**Six-axis robot arm on a raised linear track**

**Who needs it, and why**
- We are a young company that builds automation training cells for technical colleges.
- One arm must serve several stations along a line. Colleges will ask for changes after the first term, so shapes must be easy to alter.

**Volume**
- 30 a year.

**What it must do**
- Carry 7 kg at the tool flange, tool included.
- Reach 1,503 mm from its upright axis to the wrist centre.
- Ride on a 3 m track with at least 2 m of travel, and cover 2 m in under 3 s.
- Face any direction round its carriage, with no dead angle.
- Return to a taught point within ±0.1 mm while the carriage stands still.
- Come with a gripper for parts up to 4 kg that opens and closes by 20 mm. It must not drop a part when air or power fails.

**Size and mass**
- Frame and cable guidance fit a floor strip of 3.6 by 0.7 m.
- The arm's foot stands 500 to 650 mm above the floor, to suit benches of 800 to 1,000 mm.
- At most 600 kg in all.

**Safety and surroundings**
- Indoor teaching workshop, several hours a day. The cell brings the fence and interlocks.
- Every axis holds its place without power.
- A full-speed run into either end of the track does no damage.
- Moving drive parts are out of reach of fingers.

**Must fit**
- Tool flange to ISO 9409-1-31.5-4-M5.
- Our controller cabinet: seven 200 V servo amplifiers and a 24 V supply. Its cables arrive along the floor at the right end.
- Shop air at 6 bar.
- A concrete floor.

---

**1. Load cases**

- **Arm stretched level, 7 kg at the flange.** The payload alone puts 7 × 9.81 × 1.458 m = 100 N m on the shoulder (J2) and 61 N m on the elbow (J3). With the links I estimate 374 and 145 N m.
- **Gripper level, 4 kg part.** The pads are 268 mm from the wrist pitch axis (J5): 10.5 N m, plus about 2.4 N m for the hand.
- **Arm stretched across the track.** About 185 kg moves, with some 460 N m of tilt over rails 284 mm apart. One beam then carries 905 + 1,620 N, about 2.5 kN.
- **Run into an end at 1 m/s.** With the motor's inertia about 266 kg acts: 133 J. A drive that pushes on at its peak adds about 110 J.

**2. A track that stays straight under a leaning arm**

Two 100 × 150 × 8 mm hollow beams lie on two pedestals 2,860 mm apart. The loaded beam sags about 0.5 mm at midspan (PL³/48EI). A 100 mm square tube with the same wall would sag 1.4 mm.

Rail seats are welded on and milled afterwards, so welding distortion does not reach the rails. A 2 mm rib on each seat is the datum for the rail and, at the rear, the rack. Four size 25 blocks carry a ground 14.5 mm carriage plate. At rest the most loaded block sees about 2 kN against its 32.7 kN rating.

The arm's foot stands at 500 + 7.5 + 36 + 14.5 = 558 mm.

**3. Crossing 2 m in 3 s**

A ball screw loses. At 40 mm diameter and 40 mm lead, with 2.7 m between bearings, whip limits it to about 750 rpm, which is 0.5 m/s.

I use a module 2 rack and a 32-tooth pinion on a 10:1 gearbox. The 1 kW motor gives 4.8 × 10 × 0.88 / 0.032 = 1,320 N, or about 5 m/s², so 2 m takes about 2.2 s. Oversize holes in the gearbox plate set the backlash.

Four 70 J buffers at each end take 280 J against 243 J.

**4. Cables through a waist that turns more than a circle**

- **Drive.** The J1 motor stands 80 mm beside the axis and drives a hollow reducer through gears, which leaves the middle free for cables.
- **Cables.** Twisting the bundle on the axis loses: ±191° over the 310 mm available is 616° a metre, against about 180 for jacketed robot cable. Instead a post turns with the turret and winds an 880 mm flat spiral in a lined well under the motor.
- **Stop.** A fixed stop loses too. Lug and dog take up 30°, which would leave 330° of turn. So the dog slides along a groove between two pads, and J1 turns ±190°.

**5. Shoulder and elbow as forks**

Each joint has its reducer in one cheek and a hollow trunnion with a thin bearing in the other. The drive fills one side, and the harness passes through the other. A single-sided joint with the same drive would have no cable way on its axis.

- **J2.** The motor lies inside the upper arm's hub, on a steel plate.
- **J3.** An in-line motor would end about 250 mm from the middle plane. Laid across the upper arm and belted, it stays under a cover at 148 mm.

The reach is 130 + 565 + √(65² + 805²) = 1,503 mm.

**6. A wrist without coupled axes**

Bevel gears driven from the forearm would couple J5 and J6 and add backlash. The J6 motor therefore sits in the wrist housing. J4 has a hollow strain wave unit, so its motor lies below the axis on a belt. The J5 motor lies across the fork, also on a belt.

| Axis | Needs | Continuous / peak |
|---|---|---|
| J1 | about 820 N m to reach 234°/s in 0.25 s (50 kg m², estimated) | 297 / 892 N m |
| J2 | 374 N m (estimated) | 392 / 1,029 N m |
| J3 | 145 N m (estimated) | 167 / 412 N m |
| J4 | about 13 N m | 21 / 63 N m |
| J5 | about 13 N m | 17 / 51 N m |
| J6 | 7 kg up to 119 mm off axis | 8.2 / 23 N m |

**7. Joints that must not slip**

Sixteen M6 screws hold the J2 plate in aluminium. At 7.5 N m each they give about 100 kN, and at a friction of 0.15 on a 71 mm radius that holds 1,065 N m. This barely covers the 1,029 N m peak, so two 8 mm dowels can carry it alone, with 7.2 kN each. At J3 the same sum for six M8 at 18 N m gives only 364 N m, less than the 412 N m peak, so two 10 mm dowels are needed there.

**8. Making 30 a year**

- **Arm links and base: sand-cast A356, heat-treated to T6, then milled.** Patterns are easy to alter. A forearm milled from solid would start as a 17 kg block, and its closed hollow would be out of a cutter's reach. Castings need draft, cores with prints, and about 3 mm of stock on milled faces.
- **Turret: ductile iron; deck: cast iron.** Their weight does not load J2, and iron is stiffer.
- **Frame: S235 tube and laser-cut plate, welded.**
- **Sheet brackets, trays and hatches: laser-cut, bent where needed.**
- **Fingers, stop bars and the J4 motor bracket: milled aluminium.**
- **Shoulder and elbow covers: vacuum-formed ABS.** They need 3° of draft and rounded edges.
- **Belly and wrist covers, pinion guard: printed PA12.** They need no tools.
- **Trunnions, flange, gears and tubes: turned, then drilled or hobbed.**

**9. Bought parts, cables and air**

Motors with brakes and absolute encoders, reducers, rails, rack, belts, energy chain and gripper are bought.

Cables rise to a tray behind the rear beam and reach the carriage through the chain. The two arm power plugs have 18 and 20 ways, so they can't be swapped. Two cells in the connector box keep the arm encoders' turn counts.

The gripper's valve has two coils and stays as it is without power. A spring keeps 70 N on each jaw without air. A pilot-operated check valve over the gripper's ports also keeps the closing air in: air to the opening port lifts it, and a button vents it by hand.

**10. Assembly and service**

1. Weld the pedestals and the beam bridge, mill the seats, paint, anchor and bolt together.
2. Fit rails, rack, guide blocks, stops, tray and carriage, then lower the drive into mesh.
3. Build turret, J1 reducer, deck and motor on the bench. Draw the harness through and lower all onto the base.
4. Swing the upper arm into the turret. Fit motor and reducer from one side and the trunnion last, so that it finds the reducer's axis. The elbow block comes with the J4 drive already in it; there the J3 reducer goes in before its motor and belt, and the trunnion again last.
5. Fit the forearm from the front, then the fork with the complete wrist in it.
6. Finish the harness, tension the belts, zero J1 to J5 with pins in reamed holes, some of which lie under covers, then fit hand and covers.

The encoder cells are reached by taking off the connector box. The J3 and J5 belts come off under side covers; at J3 the steel strip that carries the cover must come off too. The brakes sit on the motors, so either joint would drop without its belt: its zeroing pin must go in first. The J4 belt surrounds the harness, which must be drawn out first; J4 too must be pinned, or a bent wrist swings round. Changing the J1 motor means lifting the arm off its base.

**11. Check against the brief**

- **7 kg payload:** not shown yet. J5 reaches its 17 N m with the load's centre 160 mm ahead of the flange, but there J2 needs about 385 of its 392 N m, on estimated masses. With the load at the flange J2 has only 5% left, so it is the first torque to measure. If it falls short, J2 needs lighter links or a stronger drive.
- **Reach:** met, 1,503 mm.
- **Track and travel:** met. The beams with caps are 3,000 mm long. Travel is 2,245 mm between buffers and 2,125 mm between limit switches.
- **2 m in 3 s:** met by calculation, about 2.2 s. Motor torque falls near top speed, so time it.
- **Any direction:** met, ±190°. Facing along the track, the arm can strike the drive or the track before J2's forward stop; the buyer's controller must bar those poses, and has yet to be set up for it.
- **±0.1 mm:** to be tested.
- **Gripper:** stroke met, 22 mm. Without air the spring alone holds 2 × 0.7 × 70 = 98 N against 39 N. That is enough at rest, but as J1 brakes from full speed the pads see 29 m/s² along their path and 30 m/s² outward, so the part needs 170 N and could fly off. J2 braking in the same 0.25 s adds 13 m/s² outward and 19 m/s² downward, which makes it about 240 N. So a pilot-operated check valve with a hand vent keeps the air in on the closing side, which holds 2 × 0.7 × 160 = 224 N, and the controller must halve the speed of all six arm axes while the gripper holds a part. The same stop then needs 4 × √(14.5² + 10.8² + 19.3²) = 106 N, and one in half the time about 170 N. But if J3 and J5 brake too, with the arm stretched, it is about 190 N in 0.25 s and 275 N in half that, so in a hard stop the grip is missed. Before release the stopping times under the brakes must be worked out, and from them a lower speed or a stronger gripper. The friction of 0.7 is to be tested.
- **Floor strip:** met, 3,231 × 578 mm. The tray stands 70 mm beyond the left foot plate. With the carriage at the right end, the hose behind the connector box overhangs the other foot plate by about 100 mm, which still fits. Higher up, the arm and the hose loop beside its turret reach out beyond the strip.
- **Foot height:** met, 558 mm.
- **Mass:** about 500 kg, estimated; to be weighed.
- **Holding without power:** every motor has a spring-applied brake, but their torques have yet to be checked: J2's must hold about 374 / 153 = 2.4 N m. To be tested under load.
- **End impact:** missed, and to be tested once it is mended. The buffers take the energy by calculation, 243 of 280 J, but with the arm stretched across the track, a stop within their 40 mm puts at least 47 kg m × 12.5 m/s² = 590 N m on J1 on average, and the peak, about twice that or more, may pass the 1,225 N m that its reducer bears and damage it. Before the design is released, hydraulic shock absorbers with a longer stroke must replace the buffers, sized to keep J1 below that limit even with the drive pushing on; they may cost up to 125 mm of travel. Their stroke and damping, and the stop bars to hold them, have yet to be worked out: absorbers set for a drive that pushes on brake a free carriage harder. The model still has the buffers.
- **Drive parts:** met. Gears and belts are enclosed, and the pinion guard leaves 3 to 4 mm to rack and beam.
- **Tool flange:** met, 40 mm across, with four M5 on a 31.5 mm circle, a 20 mm pilot and a 5 mm dowel.
- **Cabinet, air and floor:** seven 200 V motors with 24 V brakes suit the cabinet, and the cables start at the right end. Whether its amplifiers give J1 and J2 8.4 A and read the encoders must be asked. The gripper runs on 6 bar. Eight M16 resin studs hold the feet; their depth in the concrete is still to be calculated.

Weak spots that stay open:

- The harness bends tightest where the spiral leaves its clip; that needs a life test.
- At J2 to J4 it twists by more than the 180° a metre of jacketed cable (at J4 200° over 740 mm, or 270° a metre; at J2 up to 120° over 255 mm, or 470°), so it is a wearing part. Its free lengths must grow, unless the wire's maker confirms this twist for several hours a day.
- Without the screws' friction, the J3 dowels' narrow lands see about 380 N/mm² at the peak torque; the reducer's maker must say whether its output bears that.

design.py (build123d, millimetres) builds the pieces and their assembly, and ends with product, the parts list, where each made piece names the folder of its shop programs. Its other words: bodies: what moves as one, the first standing still; joins: how the copies of a body hold; joints: a tree, each at 0 in the pose drawn; stops: copies that meet at the end of a range; couples: gears, screws, belts and cables; followers: pushed along until they touch; order: each copy with the way it comes from, and how far; show: about six seconds of the product at work; stands: false if it is held, hung or bolted down; mounted: what a wall, door or bench holds; pushed: stays until it is moved on; yearly: how many are made in a year; spec: the ratings, loads, sizes and flows of such a product; drives: what moves each axis; tools: tool points with their payload; unit: two parts of one bought reducer or screw; harnesses: wires and cables with their ends, holds and runs, cut to length; tolerances: datums, sizes and fits that matter, by piece. Part 1 of 6:

FILE: design.py
"""Six-axis arm of 7 kg payload and 1,503 mm reach on a raised rack-driven track of 3 m.

Track, base and deck are drawn with Z up. From the turret outward a link has X along it, Y up or
toward its back, and Z along its hinge: the drives lie at +Z, the harness at -Z.
"""
import math
from collections import defaultdict
from contextlib import contextmanager
from functools import cache
from typing import NamedTuple

from build123d import *


# ---------------------------------------------------------------- kinds of feature

WAYS = {"+X": (1, 0, 0), "-X": (-1, 0, 0), "+Y": (0, 1, 0), "-Y": (0, -1, 0), "+Z": (0, 0, 1), "-Z": (0, 0, -1)}
UPWARD = Plane((0, 0, 0), (1, 0, 0), (0, 1, 0))  # levels along Y
PITCH = {3: 0.5, 4: 0.7, 5: 0.8, 6: 1, 8: 1.25, 10: 1.5, 12: 1.75, 16: 2}  # ISO 261, coarse
TAP_DRILL = {3: 2.5, 4: 3.3, 5: 4.2, 6: 5, 8: 6.8, 10: 8.5, 12: 10.2}
CLEARANCE = {3: 3.4, 4: 4.5, 5: 5.5, 6: 6.6, 8: 9, 10: 11, 12: 14, 16: 18}
HEAD = {3: 5.5, 4: 7, 5: 8.5, 6: 10, 8: 13, 10: 16, 12: 18}  # ISO 4762
SOCKET = {3: 2.5, 4: 3, 5: 4, 6: 5, 8: 6, 10: 8, 12: 10}
SLIP = 0.04  # comes off a spigot's diameter
CLOSE = 0.02  # the same, where the spigot lines a support bearing up with its reducer
MILLED_PLAY = 0.1  # more in a seat over 100 that is only milled; those of J2 and J3 are ground, both cheeks in one holding
BOND_GAP = 0.04  # for retaining compound round a bearing
PRESS = 0.08
FLOAT = 0.5  # end play of a fork's support bearing; the reducer's bearings locate the link
LEAD_IN = 0.5
EDGE_BREAK, BRUSHED = 0.5, 0.25  # off cut edges that a hand meets: by the chamfer mill, or by the deburring brush
DIAMOND_LAND = 0.25  # of its diameter: each of the two lands on a diamond dowel's head
DIAMOND_PRESS = 0.025  # its shank is s6, in a hole reamed H7
DRAFT = 1.2
STOCK = 3  # on cast faces that are machined
PORT, PORT_PITCH, PORT_THREAD = 10, 1, 11  # M10 x 1, for a DIN 71412 grease nipple or a DIN 906 plug
CORD, CORD_GROOVE = 2, (2.7, 1.5)  # an O-ring, and its groove's width and depth
ORIGIN_PIN = 6  # a pin through two links finds an axis's zero again


class Holes(NamedTuple):
    """Like holes in the face that looks toward `side` at `level`; `at` holds their other two coordinates."""
    side: str
    level: float
    at: list
    d: float
    depth: float
    kind: str = "drill"  # drill, flat (bottom), ream, tap, seat (a round pocket that fits), back (faced from behind), port (for grease)
    through: bool = False
    sink: tuple = ()  # counterbore: diameter, depth
    lie: Location = Location()  # of a slanted face

    def spots(self, lift=0.0):
        """A place for each hole, `lift` above the face, with Z out of the metal."""
        axis, out = "XYZ".index(self.side[1]), Vector(WAYS[self.side])
        across = (0, 1, 0) if axis == 0 else (1, 0, 0)
        return [self.lie * Location(Plane(Vector(*p[:axis], self.level, *p[axis:]) + out * lift, across, out)) for p in self.at]


class Pocket(NamedTuple):
    """A milled recess in the face that looks toward +Z or -Z of `plane`, at `level`."""
    side: str
    level: float
    outline: Sketch
    depth: float
    plane: Plane = Plane.XY


def tapped(side, level, at, thread, depth, through=False):
    return Holes(side, level, at, thread, depth, "tap", through)


def cleared(side, level, at, thread, depth, sunk=0):
    return Holes(side, level, at, CLEARANCE[thread], depth, "drill", True, (HEAD[thread] + 1, sunk) if sunk else ())


def reamed(side, level, at, d, depth, through=False):
    return Holes(side, level, at, d, depth, "ream", through)


def seat(side, level, d, depth, at=(0, 0), through=False):
    return Holes(side, level, [at], d, depth, "seat", through)


def polar(radius, angle, centre=(0, 0)):
    return centre[0] + radius * math.cos(math.radians(angle)), centre[1] + radius * math.sin(math.radians(angle))


def ring(circle, count, start=0, centre=(0, 0)):
    return [polar(circle / 2, start + 360 * k / count, centre) for k in range(count)]


def row(pitch, count, centre=0):
    return [centre + pitch * (k - (count - 1) / 2) for k in range(count)]


def corners(length, width, centre=(0, 0)):
    return [(x, y) for x in row(length, 2, centre[0]) for y in row(width, 2, centre[1])]


def moved(place, points):
    return [tuple((place * Pos(*p)).position)[:2] for p in points]


def panel(x0, x1, y0, y1, radius=0):
    with BuildSketch() as outline:
        with Locations(((x0 + x1) / 2, (y0 + y1) / 2)):
            Rectangle(abs(x1 - x0), abs(y1 - y0))
        if radius:
            fillet(outline.vertices(), radius)
    return outline.sketch


def square(side, radius=0):
    return panel(-side / 2, side / 2, -side / 2, side / 2, radius)


def disc(d, *centres):
    with BuildSketch() as outline:
        with Locations(*(centres or [(0, 0)])):
            Circle(d / 2)
    return outline.sketch


def shape(points, radius=0):
    turning = sum(a[0] * b[1] - a[1] * b[0] for a, b in zip(points, [*points[1:], points[0]]))
    with BuildSketch() as outline:
        Polygon(*(points if turning > 0 else points[::-1]), align=None)
        if radius:
            fillet(outline.vertices(), radius)
    return outline.sketch


def sector(inner, outer, middle, angle):
    with BuildSketch() as outline:
        Circle(outer)
        Circle(inner, mode=Mode.SUBTRACT)
        add(shape([(0, 0), *(polar(2 * outer, a) for a in row(angle, 2, middle))]), mode=Mode.INTERSECT)
    return outline.sketch


def teardrop(big, small, length, inset=0):
    """Two radii, `length` apart along X, and their tangents."""
    angle = math.degrees(math.acos((big - small) / length))
    big, small, end = big - inset, small - inset, (length, 0)
    with BuildSketch() as outline:
        with BuildLine():
            ThreePointArc(polar(big, angle), (-big, 0), polar(big, -angle))
            Line(polar(big, -angle), polar(small, -angle, end))
            ThreePointArc(polar(small, -angle, end), (length + small, 0), polar(small, angle, end))
            Line(polar(small, angle, end), polar(big, angle))
        make_face()
    return outline.sketch


def stepped(steps, bore=(), edge=LEAD_IN):
    """The half section of a turned piece from (diameter, low, high) steps, outside and inside, with its outer corners broken."""
    outside = [(d / 2, z) for d, *span in steps for z in span]
    inside = [(d / 2, z) for d, *span in bore for z in span] or [(0, outside[0][1]), (0, outside[-1][1])]
    points, broken = [Vector(p) for p in outside + inside[::-1]], []
    for before, corner, after in zip([points[-1], *points], points, [*points[1:], points[0]]):
        come, go = corner - before, after - corner
        if edge and corner.X > 0 and come.cross(go).Z > 0 and min(come.length, go.length) > 2 * edge:
            broken += [corner - come.normalized() * edge, corner + go.normalized() * edge]
        else:
            broken.append(corner)
    return [(p.X, p.Y) for p in broken]


# ---------------------------------------------------------------- axes and pose

SHOULDER = (130, 450)  # J2: ahead of J1, above the foot
UPPER_ARM = 565
ELBOW_OFFSET = 65
FOREARM = 805
FLANGE_FACE = 85
CARRIAGE_X = 80
POSE = {"J1": 0, "J2": -26, "J3": 108, "J4": 0, "J5": 98, "J6": 0}
RANGE = {"J1": (-190, 190), "J2": (-90, 150), "J3": (-10, 157.5), "J4": (-200, 200), "J5": (-120, 120), "J6": (-360, 360)}
OVERRUN = 1  # J1 to J3 meet buffered stops this far beyond the controller's limits
STOP_AT = {axis: (RANGE[axis][0] - OVERRUN, RANGE[axis][1] + OVERRUN) for axis in ("J1", "J2", "J3")}
SPEED = {"track": 1000, "J1": 234, "J2": 164, "J3": 219, "J4": 375, "J5": 450, "J6": 720}

# ---------------------------------------------------------------- bought drive units


class Servo(NamedTuple):
    """A 200 V AC servo: flange on z = 0, shaft toward +Z; stator, brake and encoder lie behind it."""
    watts: int
    torque: float  # N m without end; three times as much at the peak
    kg: float
    side: float
    stator: float
    brake: float
    encoder: float
    cap: float  # across the encoder
    pilot: float
    circle: float
    screw: int
    ear: float
    shaft: float
    reach: float
    plugs: tuple = ()  # power and brake, encoder
    plugs_aside: float = 0  # how far behind the flange, if they are not in its end
    flutes: int = 0  # between the cooling ribs of each side

    @property
    def length(self):
        return self.stator + self.brake + self.encoder

    def bolts(self, centre=(0, 0)):
        return ring(self.circle, 4, 45, centre)


LARGE_PLUGS, SMALL_PLUGS = ("Mini-Fit 2x3", "JST PH 6"), ("Nano-Fit 2x3", "JST GH 6")
PLUG_ROOM = {"Mini-Fit 2x3": (14.2, 10, 9), "JST PH 6": (14.2, 4.9, 4.5), "Nano-Fit 2x3": (8.9, 6.9, 6), "JST GH 6": (9.2, 4.6, 3)}
TRACK_MOTOR = Servo(1000, 4.8, 7.5, 130, 80, 32, 35, 78, 110, 145, 8, 12, 22, 45, flutes=5)
MAIN_MOTOR = Servo(1500, 3.2, 5.6, 100, 100, 30, 25, 66, 80, 115, 6, 10, 16, 24, LARGE_PLUGS, 142.5)  # J1 and J2
J3_MOTOR = Servo(750, 1.6, 3.2, 80, 85, 30, 25, 60, 70, 90, 6, 10, 14, 40, LARGE_PLUGS)
J4_MOTOR = Servo(150, 0.48, 0.75, 40, 62, 20, 16, 36, 30, 46, 4, 5, 8, 20, SMALL_PLUGS, 72)
J5_MOTOR = Servo(100, 0.32, 0.6, 40, 50, 20, 16, 36, 30, 46, 4, 5, 8, 14, SMALL_PLUGS)
J6_MOTOR = Servo(75, 0.24, 0.5, 40, 40, 20, 16, 36, 30, 46, 4, 5, 8, 16, SMALL_PLUGS, 44)
MOTOR_SPIGOT = 2.5
KEYS = {8: (3, 1.2), 14: (5, 2), 16: (5, 2), 22: (6, 2.5)}  # DIN 6885, by shaft: width, height above the shaft


class Reducer(NamedTuple):
    """A closed reducer with its own output bearing: output face on z = 0, input toward +Z."""
    name: str
    ratio: float
    kg: float
    body: float
    tail: float  # the case's diameter behind its flange
    span: tuple  # the case, along Z
    flange: float
    flange_span: tuple
    case_bolts: list
    case_screw: int
    carrier: float
    carrier_bolts: list
    carrier_screw: int
    shaft: float
    shaft_span: tuple
    dowel: tuple = ()  # in the output face: diameter, places

    @property
    def flange_thickness(self):
        return self.flange_span[1] - self.flange_span[0]

    @property
    def carrier_grip(self):
        return self.span[1] - self.carrier_screw - 1


J1_REDUCER = Reducer("cycloidal reducer, hollow 50, 32.54 to 1, 490 N m, open to grease at both faces", 32.54, 11, 182, 182, (5, 58), 222, (30, 50),
                     ring(204, 4, 35) + ring(204, 4, 55), 10, 150, ring(116, 8, 22.5), 10, 76, (2, 61))
J2_REDUCER = Reducer("cycloidal reducer 40, 153 to 1, 412 N m", 153, 9.3, 160, 146, (4, 64), 190, (28, 44),
                     ring(175, 12, 90), 8, 126, ring(102, 8, 22.5), 10, 30, (-8, 56))
J3_REDUCER = Reducer("cycloidal reducer 20, 105 to 1, 167 N m, output for bolts and two pins 10", 105, 4.5, 120, 108, (9, 52), 145, (31, 43),
                     ring(133, 12), 6, 92, ring(72, 6, 30), 8, 24, (8, 53), (10, *ring(72, 2)))
J5_REDUCER = Reducer("strain wave reducer, flat unit 20, 80 to 1, 24 N m", 80, 0.6, 70, 62, (3, 21), 84, (12, 18),
                     ring(77, 12), 3, 52, ring(34, 8, 22.5), 4, 16, (13, 21.5), (4, (17, 0)))
J6_REDUCER = Reducer("strain wave reducer, flat unit 17, 50 to 1, 11 N m", 50, 0.46, 62, 62, (2, 25), 62, (5.5, 25),
                     ring(55, 4, 15) + ring(55, 4, -15), 3, 40, ring(31.5, 4, 45), 4, 16, (13, 25))
# J4: a hollow strain wave unit 25; its flange seats on z = 0, its output looks toward +Z
J4_UNIT = "strain wave reducer, hollow unit 25, 50 to 1, 39 N m, bore 29, gap seals on its input"
J4_RATIO = 50
J4_FLANGE, J4_FLANGE_T, J4_BODY, J4_DEPTH = 115, 9, 90, 27.5
J4_OUTPUT, J4_OUTPUT_Z, J4_NOSE_Z = 76, 21, 16
J4_SHAFT, J4_BORE, J4_INPUT, J4_INPUT_Z = 35, 29, 42, -33.5
J4_CASE_CIRCLE, J4_OUTPUT_CIRCLE, J4_INPUT_CIRCLE = 102, 57, 35.5
J4_DOWEL = (4, polar(J4_OUTPUT_CIRCLE / 2, 15))


class Belt(NamedTuple):
    """A round-tooth belt: the motor's pulley at the origin, the reducer's on +X."""
    pitch: float
    width: float
    small: int
    large: int
    teeth: int

    def radius(self, teeth):
        return teeth * self.pitch / math.tau

    @property
    def centres(self):
        free = (self.teeth - (self.small + self.large) / 2) * self.pitch
        return (free + math.sqrt(free ** 2 - 8 * self.radius(self.large - self.small) ** 2)) / 4


J3_BELT = Belt(5, 15, 24, 30, 98)
J4_BELT = Belt(3, 6, 40, 64, 96)
J5_BELT = Belt(3, 6, 24, 24, 102)
BELT_SLACKEN, BELT_TIGHTEN = 5, 2  # how far the J3 and J5 motors slide from where their belts are taut
SLOT_OFFSET = ((BELT_SLACKEN - BELT_TIGHTEN) / 2, 0)
BELT_LAND, BELT_BACK, GROOVE_DEPTH, GROOVE_WIDTH = 0.12, 0.23, 0.42, 0.64  # in pitches
BELT_TOOTH = [(-0.27, 0), (-0.22, 0.26), (-0.1, 0.37), (0.1, 0.37), (0.22, 0.26), (0.27, 0)]
J2_BEARING, J3_BEARING, J5_BEARING = (150, 176, 13), (80, 100, 10), (40, 52, 7)  # bore, outside, width

# ---------------------------------------------------------------- track

TRACK_LENGTH, TRACK_WIDTH, BEAM_TOP = 3000, 350, 500
BEAM_W, BEAM_H, BEAM_WALL, BEAM_R = 100, 150, 8, 12  # EN 10210 hollow section
BEAM_Y, BEAM_BOTTOM = (TRACK_WIDTH - BEAM_W) / 2, BEAM_TOP - BEAM_H
CAP_T = 3
BEAM_LENGTH = TRACK_LENGTH - 2 * CAP_T
CROSS_SIDE, CROSS_WALL, CROSS_R, CROSS_LENGTH = 100, 6, 9, TRACK_WIDTH - 2 * BEAM_W
CROSS_X = row(715, 5)
PEDESTAL_X, PLATE_T = row(2860, 2), 12
FOOT_OUTLINE, ANCHORS = panel(*row(300, 2), *row(500, 2), 6), corners(220, 410)
ANCHOR_HOLES = cleared("+Z", PLATE_T, ANCHORS, 16, PLATE_T)
UPRIGHT_W, UPRIGHT_T, UPRIGHT_Y, UPRIGHT_H = 140, 20, 166, BEAM_BOTTOM - 2 * PLATE_T
UPRIGHT_OUTLINE = panel(*row(UPRIGHT_W, 2), 0, UPRIGHT_H)
HEAD_PLATE_W = 150
HEAD_OUTLINE = panel(*row(HEAD_PLATE_W, 2), *row(TRACK_WIDTH, 2), 4)
HEAD_BOLTS = [(x, y) for x in row(35, 4) for y in row(220, 2)]
HEAD_HOLES = cleared("+Z", PLATE_T, HEAD_BOLTS, 8, PLATE_T)
GUSSET = [(0, 0), (65, 0), (65, 12), (12, 230), (0, 230)]
SEAT_LENGTH, SEAT_W, SEAT_T = 2990, 70, 7.5
SEAT_TOP = BEAM_TOP + SEAT_T
RAIL_LENGTH, RAIL_Y, RAIL_W, RAIL_H, RAIL_SINK = 2920, 142, 23, 22, 9  # size 25 profile rail
RAIL_HOLES = row(60, 49)
BLOCK_H, BLOCK_W, BLOCK_X, BLOCK_BOLTS = 36, 70, (-352, 63), corners(45, 57)
RACK_MODULE, RACK_TEETH, RACK_SIDE, RACK_Y = 2, 460, 20, 88  # RACK_Y: its pitch line
RACK_HOLES, RACK_HOLE_Y, RACK_SINK = row(125, 23), 10, 7
# A rib on each seat is the datum: the rail is pushed against one side of it, the rack against the other
RIB_H, RIB_OUTLINE = 2, panel(*row(RAIL_LENGTH, 2), RACK_Y + RACK_SIDE - RACK_MODULE - BEAM_Y, RAIL_Y - RAIL_W / 2 - BEAM_Y)
PINION_TEETH, PINION_W = 32, 20
PINION_R = RACK_MODULE * PINION_TEETH / 2
STOP_X, STOP_T, STOP_H, STOP_LENGTH = 1485, 20, 60, 330
STOP_BOLTS = row(34, 2)  # in each rail seat
# Four buffers take 280 J: a run at 1 m/s brings 133 J, and a drive that pushes on at its peak 110 J more
BUFFER_D, BUFFER_H, BUFFER_STUD, BUFFER_Y = 40, 40, 12, row(50, 4)
DOG_Y, DOG_SIZE, DOG_HOLES = -98, (100, 16, 12), row(70, 2)
BRAKING = 60  # a limit switch trips this far from the buffers; the drive stops in 45
TRAY_LENGTH, TRAY_W, TRAY_H, TRAY_T, TRAY_Y = 1160, 120, 30, 2, 250
TRAY_X = row(TRAY_LENGTH + 1, 2, -490)  # it runs on behind the left pedestal, and carries the chain's bend at the end of the travel
TRAY_ARM_PITCH, TRAY_ARM_W, TRAY_ARM_T = 500, 40, 5
TRAY_ARM_LINE = [(TRAY_ARM_T / 2, 150), (TRAY_ARM_T / 2, TRAY_ARM_T / 2), (135, TRAY_ARM_T / 2)]  # the middle of the sheet
TRAY_LINE = [(s * (TRAY_W - TRAY_T) / 2, z) for s, z in ((-1, TRAY_H), (-1, TRAY_T / 2), (1, TRAY_T / 2), (1, TRAY_H))]
TRAY_ARM_X = [x for centre in TRAY_X for x in row(TRAY_ARM_PITCH, 2, centre)]
TRAY_ARM_BOLTS = (100, 135)  # above the arm's underside
TRAY_BOLTS = corners(TRAY_ARM_PITCH, 94)
CHAIN_W, CHAIN_H, CHAIN_PITCH, CHAIN_BEND_LINKS = 76, 36, 62.5, 6
CHAIN_LOWER_LINKS, CHAIN_UPPER_LINKS, CHAIN_FIXED_X = 16, 17, 0
CHAIN_END_BOLTS = [(32, y) for y in row(94, 2)]
TRAY_CLIP = (TRAY_LENGTH / 2 - 30, -32)

CARRIAGE_SPAN, CARRIAGE_W, CARRIAGE_T = (-460, 165), 364, 14.5  # its ends meet the buffers 5 ahead of the drive plate and of the base
DECK_LEVEL = SEAT_TOP + BLOCK_H + CARRIAGE_T  # the arm stands here
CHAIN_HIGH = DECK_LEVEL - CHAIN_H / 2
CHAIN_LOW = CHAIN_HIGH - CHAIN_PITCH / math.tan(math.pi / 2 / CHAIN_BEND_LINKS)
TRAY_Z = CHAIN_LOW - CHAIN_H / 2 - TRAY_T
CHAIN_MOVING_X = CHAIN_FIXED_X + (CHAIN_UPPER_LINKS - CHAIN_LOWER_LINKS) * CHAIN_PITCH - CARRIAGE_X
BUFFER_FACE = STOP_X - STOP_T / 2 - BUFFER_H
TRAVEL = (-BUFFER_FACE - CARRIAGE_SPAN[0] - CARRIAGE_X, BUFFER_FACE - CARRIAGE_SPAN[1] - CARRIAGE_X)
DRIVE_AT = (-355, RACK_Y - PINION_R)
DRIVE_PLATE_SIZE, DRIVE_PLATE_BOLTS = (200, 140), (170, 100)
GEARBOX_RATIO, GEARBOX_H, GEARBOX_PILOT, GEARBOX_SHAFT, GEARBOX_BOLTS = 10, 182, 80, 22, ring(115, 4, 45)
PINION_Z = 1 - PLATE_T - CARRIAGE_T - BLOCK_H  # its underside, from the gearbox's face
GUARD_D, GUARD_WALL, GUARD_DEPTH, GUARD_FLANGE, GUARD_GAP, GUARD_BOLTS = 82, 3, 53, 12, 3, ring(102, 2)
SENSORS_AT = [(x, DOG_Y) for x in row(80, 2, -240)]  # one for each end; the left one is the home switch too
DOG_X = [CARRIAGE_X + x + end + s * (DOG_SIZE[0] / 2 - BRAKING) for s, end, (x, _) in zip((-1, 1), TRAVEL, SENSORS_AT)]
DATUM_PIN = 6  # the rear guide blocks are pushed against two each
FOOT_BOLTS = corners(250, 250)
BRACKET_T, BRACKET_OUTLINE = 6, panel(-150, 150, 158, 328, 8)  # carries the chain's end and the valve
BRACKET_BOLTS = [(x, 170) for x in (-130, -40, 130)]
VALVE_AT, VALVE_SIZE, VALVE_BOLTS = (-100, 285), (70, 18, 28), [(x, 0) for x in row(52, 2)]
BRACKET_POSTS, BRACKET_CLIPS = [(-20, 196), (-140, 196)], [(100, 318), (138, 216)]
BRACKET_WINDOW = panel(-2, 118, *row(38, 2, TRAY_Y), 10)

SEAT_HOLES = {
    "rail": tapped("+Z", SEAT_T, [(x, RAIL_Y - BEAM_Y) for x in RAIL_HOLES], 6, SEAT_T, True),
    "stop": tapped("+Z", SEAT_T, [(x, y) for x in (-STOP_X, STOP_X) for y in STOP_BOLTS], 8, SEAT_T, True)}
REAR_SEAT_HOLES = SEAT_HOLES | {"rack": tapped("+Z", SEAT_T, [(x, RACK_Y + RACK_HOLE_Y - BEAM_Y) for x in RACK_HOLES], 6, SEAT_T, True)}
FRONT_SEAT_HOLES = SEAT_HOLES | {"dog": tapped("+Z", SEAT_T, [(dx - x, -DOG_Y - BEAM_Y) for x in DOG_X for dx in DOG_HOLES], 5, SEAT_T, True)}
PEDESTAL_HOLES = tapped("-Z", 0, [(p + x, y - BEAM_Y) for p in PEDESTAL_X for x, y in HEAD_BOLTS if y > 0], 8, BEAM_WALL, True)
TRAY_ARM_THREADS = tapped("+Y", BEAM_W / 2, [(x, TRAY_Z - TRAY_ARM_T + z - BEAM_BOTTOM) for x in TRAY_ARM_X for z in TRAY_ARM_BOLTS], 6, BEAM_WALL, True)
FRAME_EARTH = tapped("+Y", BEAM_W / 2, [(550, 40)], 5, BEAM_WALL, True)
RATING_T, RATING_OUTLINE, RATING_AT = 1, panel(*row(90, 2), *row(48, 2), 3), (-1440, 101)  # the plate at the front beam's right end
RATING_HOLES = cleared("+Z", RATING_T, corners(80, 38), 3, RATING_T)
RATING_THREADS = tapped("+Y", BEAM_W / 2, moved(Pos(*RATING_AT), RATING_HOLES.at), 3, BEAM_WALL, True)
FRONT_BEAM_HOLES, REAR_BEAM_HOLES = [PEDESTAL_HOLES, RATING_THREADS], [PEDESTAL_HOLES, TRAY_ARM_THREADS, FRAME_EARTH]
FRONT_TOP_HOLES, REAR_TOP_HOLES = ([holes._replace(level=BEAM_H, depth=BEAM_WALL) for holes in group.values()]
                                   for group in (FRONT_SEAT_HOLES, REAR_SEAT_HOLES))  # a seat's threads go on through the beam's wall
STOP_HOLES = {
    "bolts": cleared("+Z", STOP_H, [(0, s * BEAM_Y + y) for s in (-1, 1) for y in STOP_BOLTS], 8, STOP_H),
    "buffers": tapped("-X", -STOP_T / 2, [(y, STOP_H - BUFFER_D / 2) for y in BUFFER_Y], 8, BUFFER_STUD + 1)}
DOG_BOLTS = cleared("+Z", DOG_SIZE[2], [(x, 0) for x in DOG_HOLES], 5, DOG_SIZE[2], 6)
CARRIAGE_HOLES = {
    "blocks": cleared("+Z", CARRIAGE_T, [(x + dx, y + dy) for x in BLOCK_X for y in (-RAIL_Y, RAIL_Y) for dx, dy in BLOCK_BOLTS], 8, CARRIAGE_T, 8.5),
    "foot": tapped("+Z", CARRIAGE_T, FOOT_BOLTS, 12, CARRIAGE_T, True),
    "dowels": Holes("+Z", CARRIAGE_T, [(0, y) for y in row(220, 2)], 10, CARRIAGE_T, "ream", True),
    "datum pins": reamed("-Z", 0, [(x, RAIL_Y - (BLOCK_W + DATUM_PIN) / 2) for at in BLOCK_X for x in row(64, 2, at)], DATUM_PIN, CARRIAGE_T, True),
    "drive": tapped("+Z", CARRIAGE_T, corners(*DRIVE_PLATE_BOLTS, DRIVE_AT), 10, CARRIAGE_T, True),
    "guard": tapped("+Z", CARRIAGE_T, moved(Pos(*DRIVE_AT), GUARD_BOLTS), 5, CARRIAGE_T, True),
    "bracket": tapped("+Z", CARRIAGE_T, BRACKET_BOLTS, 6, CARRIAGE_T, True),
    "lifting eyes": tapped("+Z", CARRIAGE_T, [(-440, -90), (-440, 160), (-165, -150)], 8, CARRIAGE_T, True),
    "sensors": Holes("+Z", CARRIAGE_T, SENSORS_AT, 12.5, CARRIAGE_T, through=True)}
PINION_WAY = 84
DRIVE_PLATE_HOLES = {
    "pilot": seat("-Z", 0, GEARBOX_PILOT, PLATE_T, through=True),
    "gearbox": cleared("-Z", 0, GEARBOX_BOLTS, 8, PLATE_T, 8.2),
    "bolts": Holes("-Z", 0, corners(*DRIVE_PLATE_BOLTS), 12, PLATE_T, through=True)}  # oversize, to set the backlash

# ---------------------------------------------------------------- base and J1

BASE_D, BASE_WALL, BASE_TOP, BASE_BACK, BASE_BACK_W = 286, 12, 180, -160, 200
FOOT_SIDE, FOOT_T, FOOT_SPOT = 300, 20, 19
SHELF_D, SHELF_LENGTH, SHELF_SPAN = 326, 268, (163, 198)
SHELF_BLEND = 24  # the shelf's underside runs into the wall at 45 degrees, which gives the deck screws two diameters of thread
DECK_TOP = 213
J1_MODULE, J1_PINION_TEETH, J1_GEAR_TEETH, J1_PINION_W, J1_GEAR_W, J1_GEAR_Z = 1.25, 28, 100, 13, 12, 192
J1_PINION_HUB = (28, -7, 0)  # diameter, from, to
J1_PINION_SCREW = tapped("+X", J1_PINION_HUB[0] / 2, [(0, J1_PINION_HUB[1] / 2)], 3, 4, True)
J1_MOTOR_AT = (-J1_MODULE * (J1_PINION_TEETH + J1_GEAR_TEETH) / 2, 0)
J1_OUTPUT = DECK_TOP + J1_REDUCER.flange_span[1]
J1_TUBE, J1_TUBE_SEAT, J1_TUBE_TRACK = (45, 40), 47, (10, 100)  # its track for the two seals is hardened and ground
J1_SEAL, J1_TURRET_SEAL = (J1_TUBE[0], 55, 7), (J1_TUBE[0], 62, 7)  # both open downward, toward the grease
J1_GEAR_BOLTS = ring(66, 6)
J1_MOTOR_O_RING, J1_CARRIER_O_RING = 85, 135
# J1 turns more than a full circle: a lug in the turret's skirt pushes a dog along a groove in the deck, up to a pad at either end
J1_GROOVE_R, J1_GROOVE_W, J1_GROOVE_DEPTH = 125, 24, 14
J1_DOG_ANGLE, J1_DOG_PLAY, J1_DOG_FOOT, J1_DOG_HEAD = 18, 0.2, 16.5, (129, 33)  # its foot runs under the skirt; head: radius, height
J1_LUG_ANGLE, J1_LUG_SPAN = 12, (116, 135)
J1_DOG_TRAVEL = STOP_AT["J1"][1] - 180 + (J1_DOG_ANGLE + J1_LUG_ANGLE) / 2
J1_GROOVE_ANGLE = 2 * (J1_DOG_TRAVEL + math.degrees(math.asin(J1_GROOVE_W / 2 / J1_GROOVE_R))) + J1_DOG_ANGLE
J1_PADS_AT = [polar(J1_GROOVE_R, angle) for angle in row(J1_GROOVE_ANGLE, 2, 180)]
# The harness comes down a post that turns with the turret; a clip on its end winds a flat spiral, which glides in a lined well under the motor
J1_POST_LENGTH, J1_POST_AT, J1_POST_TOP, J1_POST_TIES, J1_CLIP = 290, (4, 4), 317, (80, 170, 290), 12
J1_WELL_D, J1_WELL_AT, J1_WELL_FLOOR, J1_WELL_EDGE = 184, (0, -8), 6, 3
J1_LINER_T, J1_LINER_OUTLINE = 1, disc(J1_WELL_D - 2 * (J1_WELL_EDGE + 1))
DECK_BOLTS = ring(307, 4, 41) + ring(307, 4, 49)
DECK_DOWELS = [(BASE_BACK + 25, y) for y in row(BASE_BACK_W - BASE_WALL, 2)]
BASE_WINDOW = (-72, 72, 44, 150)  # y, z
PANEL_T, PANEL_OUTLINE = 2, panel(-78, 78, 30, 164, 4)
PANEL_BOLTS = corners(140, 122, (0, 97))
SOCKET_W, SOCKET_PITCH, SOCKET_ENDS = 14, 4.2, 5.2  # Mini-Fit
SOCKETS = {  # piece, ways in a row, place; they differ in size, so that their plugs can't be swapped
    "CN1": ("Power socket", 9, (-62, 72)), "CN2": ("Long power socket", 10, (-62, 122))}
SOCKET_CUTOUTS = [panel(*row(SOCKET_W + 0.4, 2, x), *row(ways * SOCKET_PITCH + SOCKET_ENDS + 0.4, 2, y)) for _, ways, (x, y) in SOCKETS.values()]
PANEL_GROMMET = (-34, 128)
BOARD_SIZE, BOARD_T, BOARD_AT, BOARD_STAND = (80, 90), 1.6, (28, 97), 8
BOARD_HOLES = corners(70, 80)
CELLS_AT = [(6, 0), (26, 0)]
HOLDER_HOLES = [(x + s * 6, y + s * 23.2) for x, y in CELLS_AT for s in (-1, 1)]
ARM_AXES = list(RANGE)
DATA_NETS = [f"{axis}_{line}" for axis in ARM_AXES for line in ("MR", "MRR")]
CONTROLLER_PINS = [*DATA_NETS, "+5V", "GND", "SCREEN"]
ENCODER_PINS = {axis: [f"{axis}_MR", f"{axis}_MRR", "+5V", "GND", "BAT", "SCREEN"] for axis in ARM_AXES}
ENCODER_SOCKETS = {"J2": ARM_AXES[:3], "J3": ARM_AXES[3:]}  # on the board, and the axes that each takes
BOX_PROFILE = [(0, 16), (0, 192), (18, 191), (100, 130), (100, 19)]  # depth behind the base, height
BOX_W, BOX_WALL, BOX_DEPTH, BOX_LUG, GLAND_Z = 196, 5, 100, 20, 82
BOX_FLUTES = {22: (0, 28), 90: (84, 96), 186: (180, 208)}  # by each screw's height, its flute from and to; the top pair go into the deck
BOX_BOLTS = [(y, z) for z in BOX_FLUTES for y in row(184, 2)]
# A flange inside the rim holds a gasket against the base's rear face; outside it the rim seats on bare metal, which earths the box
BOX_FLANGE_T, BOX_MOUTH = 6, panel(*row(161, 2), 28, 171, 4)
GASKET_T, GASKET_SEAT = 3, Pocket("-Z", 0, panel(*row(175, 2), 21, 178, 11), 2)
SPARE_GLAND_AT, SPARE_GLAND_D = (-60, 40), 12

BASE_HOLES = {
    "foot": cleared("-Z", 0, FOOT_BOLTS, 12, FOOT_T + 1),
    "spots": Holes("+Z", FOOT_T + 2, FOOT_BOLTS, 26, FOOT_T + 2 - FOOT_SPOT, "flat"),
    "foot dowels": Holes("-Z", 0, CARRIAGE_HOLES["dowels"].at, 10, FOOT_T, "ream", True),
    "post": tapped("-Z", 0, [(-45, 82)], 6, FOOT_T, True),
    "deck": tapped("+Z", BASE_TOP, DECK_BOLTS, 8, 18),
    "deck dowels": Holes("+Z", BASE_TOP, DECK_DOWELS, 6, 10, "ream"),
    "panel": tapped("-X", BASE_BACK, PANEL_BOLTS, 4, 8),
    "box": tapped("-X", BASE_BACK, BOX_BOLTS[:-2], 5, 14),
    "earth": tapped("-Z", 0, [(-102, 137)], 5, FOOT_T + 0.4, True)}
DATUM_PADS = [Pocket("-Z", 0, panel(-32, 32, s * (FOOT_SIDE / 2 - 2), s * (FOOT_SIDE / 2 + 24), 10), FOOT_T + 2) for s in (-1, 1)]
DECK_HOLES = {
    "spigot": seat("+Z", DECK_TOP, J1_REDUCER.tail + MILLED_PLAY, 8.5),
    "gear room": seat("+Z", DECK_TOP - 8.5, 132, DECK_TOP - 8.5 - J1_GEAR_Z + 2),
    "pinion room": Holes("-Z", BASE_TOP, [J1_MOTOR_AT], 40, J1_GEAR_Z + J1_GEAR_W + 1.5 - BASE_TOP, "flat"),
    "motor pilot": seat("-Z", BASE_TOP, MAIN_MOTOR.pilot, 3, J1_MOTOR_AT),
    "tube": seat("+Z", J1_GEAR_Z - 2, J1_TUBE_SEAT, J1_GEAR_Z - 2 - BASE_TOP, through=True),
    "motor": tapped("-Z", BASE_TOP, MAIN_MOTOR.bolts(J1_MOTOR_AT), MAIN_MOTOR.screw, 12),
    "reducer": cleared("-Z", BASE_TOP, J1_REDUCER.case_bolts, 10, DECK_TOP - BASE_TOP, 14),
    "bolts": cleared("+Z", SHELF_SPAN[1], DECK_BOLTS, 8, SHELF_SPAN[1] - BASE_TOP, 9),
    "dowels": Holes("-Z", BASE_TOP, DECK_DOWELS, 6, 9, "ream"),
    "box": BASE_HOLES["box"]._replace(at=BOX_BOLTS[-2:]),
    "origin": reamed("+Z", SHELF_SPAN[1], [(-151, 0)], ORIGIN_PIN, 10)}
# Grease goes into the gear room from the drive side; the gear's seal turns it up through the reducer, and it leaves by the turret
J1_INLET = Holes("-Y", -BASE_D / 2 - 1, [(0, J1_GEAR_Z - 2)], PORT, 83, "port")
DECK_GROOVES = {
    "motor O-ring": Pocket("-Z", BASE_TOP, disc(J1_MOTOR_O_RING + 2 * CORD_GROOVE[0], J1_MOTOR_AT) - disc(J1_MOTOR_O_RING, J1_MOTOR_AT), CORD_GROOVE[1]),
    "reducer O-ring": Pocket("+Z", DECK_TOP, disc(J1_REDUCER.tail + 2 * CORD_GROOVE[0]), CORD_GROOVE[1]),
    "stop dog": Pocket("+Z", DECK_TOP, SlotArc(CenterArc((0, 0), J1_GROOVE_R, 180 - J1_GROOVE_ANGLE / 2, J1_GROOVE_ANGLE), J1_GROOVE_W), J1_GROOVE_DEPTH)}
CENTRE_GEAR_BOLTS = cleared("-Z", 0, J1_GEAR_BOLTS, 4, J1_GEAR_W, 4.5)
BOX_HOLES = {
    "bolts": cleared("-Z", 0, BOX_BOLTS, 5, BOX_LUG),
    "spots": Holes("+Z", BOX_LUG, BOX_BOLTS, 10, 2, "flat"),
    "spare gland": Holes("+Z", BOX_DEPTH, [SPARE_GLAND_AT], SPARE_GLAND_D + 0.5, BOX_WALL, through=True),
    "gland": Holes("+Z", BOX_DEPTH, [(0, GLAND_Z)], 40.5, BOX_WALL, "flat", True)}

# ---------------------------------------------------------------- turret and J2

TURRET_BOTTOM, SKIRT_TOP, TURRET_WALL, LIFTING_PAD = DECK_TOP + 3, 252, 8, BASE_D / 2 + 8
HUMP = [(246, -138, 137, 122, 118), (300, -97, 139, 121, 92), (342, -43, 136, 119, 62)]  # height, rear, front, half width, corner
SHOULDER_DROP, SHOULDER_LIE = (112, 82, 127), Pos(*SHOULDER) * Rot(0, 0, 239)
SHOULDER_GAP, SHOULDER_RIM, SHOULDER_SIDE = 80, 125, 170  # from the middle plane
HUB_D, HUB_FACE = 220, 76
SHOULDER_SEAT = HUB_FACE + J2_REDUCER.flange_span[0]
TURRET_WEB = [(-100, 285), (-100, 296), (-38, 343), (-8, 400), (20, 400), (20, 285)]
TURRET_FORK = [(-70, 336), (98, 336), (146, 282), (146, 262), (275, 262), (275, 595), (-70, 595)]  # room for the upper arm
TURRET_ROOM = [(-40, 287), (102, 287), (102, 312), (88, 327), (-40, 327)]
SHOULDER_SCREWS = [(0, y) for y in row(124, 2)]
SHOULDER_MARKS = [(76, 0, 90), (-76, 0, 90), (-56, -124, 0)]  # knock-outs for cable clamps: x, y from J2, angle
SIDES = {"+Z": 1, "-Z": -1}
# The upper arm lands on a pair of bumpers at each end of J2
BUMPER_D, BUMPER_H = 32, 12
BUMPER_THREADS = [tapped("+X", 0, [(0, z) for z in row(80, 2)], 8, BUFFER_STUD + 1)._replace(lie=Pos(x, y) * Rot(0, 0, angle))
                  for x, y, angle in ((-49, 327.4, 90), (124.7, 299, 40))]
J2_ORIGIN = (85, 80)  # on the upper arm; its pin goes in at J2 = -90
J1_ROOM_D, J1_ROOM_H = 100, 8  # the grease gathers over the reducer
J1_OUTLET = Holes("+Z", 120, [(0, J1_OUTPUT + J1_ROOM_H + 1)], PORT, 78, "port")  # its plug is taken out while grease is pumped in
J1_CARRIER_GROOVE = Pocket("-Z", J1_OUTPUT, disc(J1_CARRIER_O_RING + 2 * CORD_GROOVE[0]) - disc(J1_CARRIER_O_RING), CORD_GROOVE[1], UPWARD)
TURRET_HOLES = {
    "J1 origin": reamed("-Y", TURRET_BOTTOM + 7, DECK_HOLES["origin"].at, ORIGIN_PIN, SKIRT_TOP - TURRET_BOTTOM - 6, True),
    "J2 origin": reamed("+Z", SHOULDER_GAP + TURRET_WALL, moved(Pos(*SHOULDER) * Rot(0, 0, 180), [J2_ORIGIN]), ORIGIN_PIN, TURRET_WALL, True),
    "pilot": seat("-Y", J1_OUTPUT - STOCK, J1_REDUCER.carrier + MILLED_PLAY, STOCK),
    "carrier": tapped("-Y", J1_OUTPUT, J1_REDUCER.carrier_bolts, 10, 16),
    "grease room": seat("-Y", J1_OUTPUT, J1_ROOM_D, J1_ROOM_H),
    "seal": seat("-Y", J1_OUTPUT + J1_ROOM_H, *J1_TURRET_SEAL[1:]),
    "J1 post spot": Holes("-Y", J1_POST_TOP - 2, [J1_POST_AT], 16, 2, "flat"),
    "J1 post": tapped("-Y", J1_POST_TOP, [J1_POST_AT], 6, 9),
    "outlet spot": Holes("+Z", J1_OUTLET.level + 4, J1_OUTLET.at, 14, 4, "flat"),
    "clip": tapped("+Z", LIFTING_PAD, [(20, 244)], 5, 9),
    "post spot": Holes("-Z", -SHOULDER_GAP - TURRET_WALL - 8, [(40, 346)], 16, 2, "flat"),
    "post": tapped("-Z", -SHOULDER_GAP - TURRET_WALL - 6, [(40, 346)], 6, 9)}
for side, s in SIDES.items():
    TURRET_HOLES |= {
        "flange" + side: seat(side, s * (SHOULDER_SEAT + STOCK), J2_REDUCER.flange + 6, STOCK, SHOULDER),
        "bore" + side: seat(side, s * SHOULDER_SEAT, J2_REDUCER.body, SHOULDER_SEAT - SHOULDER_GAP, SHOULDER, True),
        "bolts" + side: tapped(side, s * SHOULDER_SEAT, moved(Pos(*SHOULDER), J2_REDUCER.case_bolts[::1 if s > 0 else 2]), 8, 17)}
J2_PLATE_D, J2_PLATE_T, J2_PLATE_SUNK, J2_PLATE_CIRCLE = 159, 16, 14, 142
J2_PLATE_BOLTS = [p for a in (-26, -9, 9, 26) for p in ring(J2_PLATE_CIRCLE, 4, a)]
J2_PLATE_DOWELS = ring(J2_PLATE_CIRCLE, 2, 90)  # they carry the peak torque without the screws' friction
J2_PLATE_HOLES = {
    "dowels": reamed("+Z", J2_PLATE_T, J2_PLATE_DOWELS, 8, J2_PLATE_T, True),
    "bolts": cleared("+Z", J2_PLATE_T, J2_PLATE_BOLTS, 6, J2_PLATE_T, 6.5),
    "carrier": tapped("+Z", J2_PLATE_SUNK, J2_REDUCER.carrier_bolts, 10, J2_PLATE_SUNK, True),
    "motor": tapped("+Z", J2_PLATE_SUNK, MAIN_MOTOR.bolts(), 6, J2_PLATE_SUNK, True)}

# ---------------------------------------------------------------- upper arm and J3

ELBOW = (UPPER_ARM, 0)
ARM_WALL = 7
ARM_HALF, ARM_CORNER = 74, 22
ARM_ROWS = [(*station, ARM_HALF, ARM_CORNER) for station in ((10, -98, 106), (120, -66, 107), (230, -47, 106), (340, -32, 104), (450, -22, 100))]  # x, front, back
ELBOW_DROP, ELBOW_LIE = (98, 60, 207), Pos(*ELBOW) * Rot(0, 0, 168)
ELBOW_GAP, ELBOW_RIM, ELBOW_SIDE = 68, 112, 148
ELBOW_FACE, J3_OUTPUT = 66, 59
ELBOW_SEAT = J3_OUTPUT + J3_REDUCER.flange_span[0]
ARM_FORK = [(330, -44), (436, -19), (458, 20), (462, 135), (695, 135), (695, -130), (330, -130)]  # room for the elbow block
J3_MOTOR_LIE = ELBOW_LIE * Pos(J3_BELT.centres, 0) * Rot(0, 0, 180)
J3_PLATE_SIZE, J3_PLATE_T, J3_PLATE_BOLTS = (134, 82), 6, corners(110, 44, SLOT_OFFSET)
ELBOW_SCREWS = [(x, 0) for x in row(88, 2)]
ELBOW_MARKS, ELBOW_PORT = [(88, 51, 0), (88, -51, 0)], (117, 0)
J3_PLATE_SEAT = Pocket("+Z", ELBOW_SEAT + STOCK, J3_MOTOR_LIE * panel(-69 - BELT_TIGHTEN, 69 + BELT_SLACKEN, -43, 43, 20), STOCK)
ELBOW_POST_AT = moved(ELBOW_LIE, [(112, 34)])
# A pin across the fork carries a buffer sleeve, which a lug of the elbow block meets at each end of J3
J3_PIN_D, J3_PIN_R, J3_PIN_ANGLE, J3_SLEEVE_D, J3_SLEEVE_LENGTH = 16, 93, 150, 28, 135
J3_PIN_LENGTH, J3_PIN_PRESS = 2 * ELBOW_SEAT, 0.03  # the cheek on the drive's side is reamed under size and holds the pin
J3_PIN_AT, ELBOW_WALL = [polar(J3_PIN_R, J3_PIN_ANGLE, ELBOW)], ELBOW_SEAT + STOCK - ELBOW_GAP
J3_LUG, J3_LUG_HALF = [(60, 0), (99, 0), (99, 10), (60, 42)], 40
J3_ORIGIN = (60, 60)  # on the elbow block; its pin goes in at J3 = 90

ARM_HOLES = {
    "J2 origin": reamed("+Z", ARM_HALF, [J2_ORIGIN], ORIGIN_PIN, 10),
    "J3 origin": reamed("+Z", ELBOW_SEAT + STOCK, moved(Pos(*ELBOW) * Rot(0, 0, -90), [J3_ORIGIN]), ORIGIN_PIN, ELBOW_WALL, True),
    "stop pin": reamed("+Z", ELBOW_SEAT + STOCK, J3_PIN_AT, J3_PIN_D - J3_PIN_PRESS, ELBOW_WALL, True),
    "stop pin way": Holes("-Z", -ELBOW_SEAT - STOCK, J3_PIN_AT, J3_PIN_D + 0.5, ELBOW_WALL, through=True),  # the pin goes in here, and leans here when struck
    "spare": tapped("-Z", -ARM_HALF, [(123, -38), (107, 81)], 6, 10),  # for the user's fittings; screws close them
    "plate": seat("+Z", HUB_FACE, J2_PLATE_D, J2_PLATE_SUNK),
    "plate bolts": tapped("+Z", HUB_FACE - J2_PLATE_SUNK, J2_PLATE_BOLTS, 6, 18, True),
    "plate dowels": reamed("+Z", HUB_FACE - J2_PLATE_SUNK, J2_PLATE_DOWELS, J2_PLATE_HOLES["dowels"].d, 13),
    "hub post": tapped("+Z", HUB_FACE - J2_PLATE_SUNK, [(60, 0)], 6, 18, True),
    "bearing": seat("-Z", -HUB_FACE, J2_BEARING[1] + BOND_GAP, J2_BEARING[2]),
    "motor plate": tapped("+Z", ELBOW_SEAT, moved(J3_MOTOR_LIE, J3_PLATE_BOLTS), 6, 12),
    "post spot": Holes("-Z", -ELBOW_SEAT - STOCK, ELBOW_POST_AT, 16, STOCK, "flat"),
    "post": tapped("-Z", -ELBOW_SEAT, ELBOW_POST_AT, 6, 10)}
for side, s in SIDES.items():
    ARM_HOLES |= {
        "flange" + side: seat(side, s * (ELBOW_SEAT + STOCK), J3_REDUCER.flange + 7, STOCK, ELBOW),
        "bore" + side: seat(side, s * ELBOW_SEAT, J3_REDUCER.body, ELBOW_SEAT - ELBOW_GAP, ELBOW, True),
        "bolts" + side: tapped(side, s * ELBOW_SEAT, moved(ELBOW_LIE, J3_REDUCER.case_bolts[::1 if s > 0 else 2]), 6, 15)}


class Trunnion(NamedTuple):
    """A hollow stub axle for the harness side of a fork: its flange lies under z = 0, its journal toward +Z."""
    flange: float
    thickness: float
    pilot: float
    pilot_length: float
    shoulder: float  # how far the bearing stands from the flange
    bearing: tuple
    bore: float
    bolts: list
    screw: int

    @property
    def holes(self):
        return cleared("-Z", -self.thickness, self.bolts, self.screw, self.thickness)


J2_TRUNNION = Trunnion(J2_REDUCER.flange, J2_REDUCER.flange_thickness, J2_REDUCER.body, 23, SHOULDER_SEAT - HUB_FACE,
                       J2_BEARING, 140, J2_REDUCER.case_bolts[::2], 8)
J3_TRUNNION = Trunnion(J3_REDUCER.flange, J3_REDUCER.flange_thickness, J3_REDUCER.body, 12, ELBOW_SEAT - ELBOW_FACE,
                       J3_BEARING, 68, J3_REDUCER.case_bolts[::2], 6)
J5_TRUNNION = Trunnion(68, 3, 54, 7, 10, J5_BEARING, 34, ring(61, 4, 45), 3)
COVER_T, COVER_EDGE, MARK_SIZE, MARK_DEPTH, MARK_HOLES = 2.4, 14, (44, 12), 0.8, row(32, 2)
KNOCK_OUT_T, COVER_PORT = 1, 10  # a knock-out keeps a floor; a plug closes each port


class Bridge(NamedTuple):
    """A hat-shaped strip under two flange screws, which takes a cover's screws."""
    span: float  # inside its legs
    height: float
    length: float
    feet: float
    screw: int
    cover_screws: float


BRIDGE_T, BRIDGE_W = 3, 18
SHEET_NUT_SHANK, SHEET_NUT_D, SHEET_NUT_H = 8, 11, 4
SHOULDER_BRIDGE = Bridge(148, SHOULDER_SIDE - COVER_T - SHOULDER_SEAT - J2_REDUCER.flange_thickness, 194, 175, 8, 2 * SHOULDER_SCREWS[1][1])
ELBOW_BRIDGE = Bridge(110, ELBOW_SIDE - COVER_T - ELBOW_SEAT - J3_REDUCER.flange_thickness, 150, 133, 6, 2 * ELBOW_SCREWS[1][0])

# ---------------------------------------------------------------- elbow block and J4

BLOCK_FRONT, BLOCK_SPAN, BLOCK_HALF, BLOCK_EDGE, BLOCK_HUB = 276, (-5, 134), 64, 18, 76
BLOCK_HEEL = (26, 86, 48)  # the rounded top of its rear end: centre, radius
BELLY_Y, BELLY_SPAN, BELLY_HALF, BELLY_DEPTH, BELLY_WINDOW = -8, (88, 248), 46, 19, (94, 234, 26)
BELLY_SCREWS = corners(74, 72, (149, 0))
BELLY_LIP = 10  # above this height a screw's well opens through the cover's sloping side, so that its wall ends 2 thick
CHIN_Y, CHIN_HALF, BELLY_RUN_OUT = -14, 25, 2  # a lug under the front end, ahead of the belly cover's milled seat
J3_SHOULDER_Z, J3_SHOULDER_T, J3_SHOULDER_BORE = J3_BEARING[2] - ELBOW_FACE, 5, 94  # behind the support bearing's outer ring
J4_SEAT = 262
J4_BELT_X, J4_MOTOR_X, J4_MOTOR_Y = 222.5, 208, ELBOW_OFFSET - J4_BELT.centres
J4_BRACKET_T, J4_BRACKET_EAR, J4_BRACKET_BOLTS = 8, 6, row(66, 2)
J4_SHIM = 2.5  # pushed in under the bracket's ears: without it the belt is slack, a thicker stack tightens it
J4_SLIDE = 12  # the motor comes in this far back, and its pulley then slides into the belt
J4_EAR_LEVEL = BELLY_Y - J4_SHIM - J4_MOTOR_Y
J4_PULLEY_FACE, J4_PULLEY_LENGTH, PULLEY_RIM = 7, 11, 2
J4_ORIGIN_Y = 13  # a jig with two pins spans the seam at J4 = 0
BLOCK_HOLES = {
    "carrier pilot": seat("+Z", ELBOW_FACE, J3_REDUCER.carrier, ELBOW_FACE - J3_OUTPUT),
    "carrier": tapped("+Z", J3_OUTPUT, J3_REDUCER.carrier_bolts, 8, 19, True),
    "carrier dowels": reamed("+Z", J3_OUTPUT, J3_REDUCER.dowel[1:], J3_REDUCER.dowel[0], 13.5),  # for the peak torque
    "post": tapped("+Z", J3_OUTPUT, [(-9, 0)], 6, 19, True),
    "earth": tapped("+Z", J3_OUTPUT, [(-19, -14)], 5, 19, True),
    "bearing": seat("-Z", -ELBOW_FACE, J3_BEARING[1] + BOND_GAP, J3_BEARING[2]),
    "shoulder": seat("-Z", J3_SHOULDER_Z, J3_SHOULDER_BORE, J3_SHOULDER_T, through=True),
    "J4 flange": seat("+X", BLOCK_FRONT, J4_FLANGE + 2, BLOCK_FRONT - J4_SEAT, (ELBOW_OFFSET, 0)),
    "J4 bore": seat("+X", J4_SEAT, J4_BODY, 12, (ELBOW_OFFSET, 0), True),
    "J4 bolts": tapped("+X", J4_SEAT, ring(J4_CASE_CIRCLE, 12, 0, (ELBOW_OFFSET, 0)), 4, 12, True),
    "bracket": tapped("-Y", BELLY_Y, [(J4_MOTOR_X + J4_BRACKET_T / 2, z) for z in J4_BRACKET_BOLTS], 4, 11, True),
    "cover": tapped("-Y", BELLY_Y, BELLY_SCREWS, 4, 11, True),
    "J3 origin": reamed("+Z", BLOCK_HALF, [J3_ORIGIN], ORIGIN_PIN, ARM_WALL, True),
    "J4 origin": reamed("+Z", BLOCK_HALF, [(J4_SEAT - 6, ELBOW_OFFSET + J4_ORIGIN_Y)], ORIGIN_PIN, 7),
    "spare": tapped("-Z", -BLOCK_HALF, [(110, 106)], 4, ARM_WALL, True),
    "fitting": tapped("+Y", BLOCK_SPAN[1] + 5, [(243, -40)], 5, 13, True),  # for the user; a screw closes it
    "guide": tapped("+Y", BLOCK_SPAN[1] + 5, [(200, 0)], 5, 13, True)}
J4_BRACKET_HOLES = {
    "pilot": seat("+Z", J4_BRACKET_T, J4_MOTOR.pilot, J4_BRACKET_T, through=True),
    "motor": tapped("+Z", J4_BRACKET_T, J4_MOTOR.bolts(), 4, J4_BRACKET_T, True),
    "ears": cleared("-Y", J4_EAR_LEVEL - J4_BRACKET_EAR, [(x, J4_BRACKET_T / 2) for x in J4_BRACKET_BOLTS], 4, J4_BRACKET_EAR)}
J4_PULLEY_BOLTS = cleared("-Z", 0, ring(J4_INPUT_CIRCLE, 6), 3, J4_PULLEY_LENGTH, 1.2)

# ---------------------------------------------------------------- forearm, fork and J5

FOREARM_SPAN = (BLOCK_FRONT + 1, 628)
FOREARM_ROWS = [(FOREARM_SPAN[0] - 4, -67, 68, 63, 20), (452, -56, 57, 61, 18), (FOREARM_SPAN[1] + 4, -46, 46, 60, 14)]
FOREARM_ROOM = [(296, -59, 60, 56, 16), (400, -52, 53, 55, 18), (500, -45, 46, 52, 30), (560, -34, 34, 42, 33), (614, -34, 34, 42, 33)]
FOREARM_MOUTH, J4_TUBE, J4_TUBE_HEAD, J4_TUBE_SPAN = 67, (27, 23), 40, (212, 285, 293)
J4_FACE, J4_SCREW_FACE = J4_SEAT + J4_OUTPUT_Z, 293.5
FORK_BOLTS, FORK_DOWELS, SCALLOP_SPAN, SCALLOP_FLOOR = corners(72, 84), [(y, 0) for y in row(80, 2)], (562, 616), 37
SCALLOPS = [Pocket(side, s * 62, panel(*SCALLOP_SPAN, t * 26, t * 60, 5.5), 62 - SCALLOP_FLOOR) for side, s in SIDES.items() for t in (-1, 1)]
HATCH_T, HATCH_OUTLINE, HATCH_LIE = 2, panel(*row(196, 2), *row(70, 2), 8), Pos(432, -57) * Rot(0, 0, 3.4) * Rot(90, 0, 0)  # in the forearm's underside
HATCH_WINDOW = panel(-80, 30, *row(44, 2), 10)
HATCH_THREADS = tapped("+Z", 0, corners(180, 54), 4, 8)._replace(lie=HATCH_LIE)
J4_RECESS = J4_SEAT + J4_NOSE_Z + 1
FOREARM_HOLES = {
    "recess": seat("-X", FOREARM_SPAN[0], J4_BODY + 2, J4_RECESS - FOREARM_SPAN[0]),
    "pilot": seat("-X", J4_RECESS, J4_OUTPUT, J4_FACE - J4_RECESS),
    "J4 dowel": reamed("-X", J4_FACE, [J4_DOWEL[1]], J4_DOWEL[0], 7),
    "J4 origin": reamed("+Z", FOREARM_ROWS[0][3], [(J4_FACE + 5, J4_ORIGIN_Y)], ORIGIN_PIN, 7),
    "tube": seat("-X", J4_FACE, J4_TUBE_HEAD, 13, through=True),
    "output": cleared("-X", J4_FACE, ring(J4_OUTPUT_CIRCLE, 12), 4, 13),
    "heads": Holes("-X", J4_SCREW_FACE, [(0, 0)], 66, 4, "back"),
    "fork": cleared("+X", FOREARM_SPAN[1], FORK_BOLTS, 5, FOREARM_SPAN[1] - SCALLOP_SPAN[1]),
    "dowels": Holes("+X", FOREARM_SPAN[1], FORK_DOWELS, 6, 9, "ream")}
WRIST = (FOREARM, 0)
FORK_R, FORK_GAP, FORK_SEAT, FORK_FACE, FORK_SIDE = 46, 35, 43, 49, 66
FORK_ROOT = [(725, 60), (750, 18), (750, -18), (725, -60), (725, -70), (880, -70), (880, 70), (725, 70)]  # room for the wrist
J5_MOTOR_AT = (FOREARM - J5_BELT.centres, 0)
J5_PLATE_SIZE, J5_PLATE_T, J5_PLATE_BOLTS = (52, 72), 4, corners(32, 60, SLOT_OFFSET)
WRIST_COVER_SCREWS = [*moved(Pos(*WRIST), J5_REDUCER.case_bolts[:1]), *corners(112, 80, (708, 0))]  # on the drive side the first goes through the reducer's flange
BLANK_X, BLANK_LEVEL, BLANK_SIZE, BLANK_SCREWS = 707, FORK_R + 1.5, (46, 40), corners(36, 30)  # plates on the seats for the user's valves
J5_ORIGIN_R, J5_ORIGIN_PIN = 39.5, 4  # its pin goes in at J5 = 90
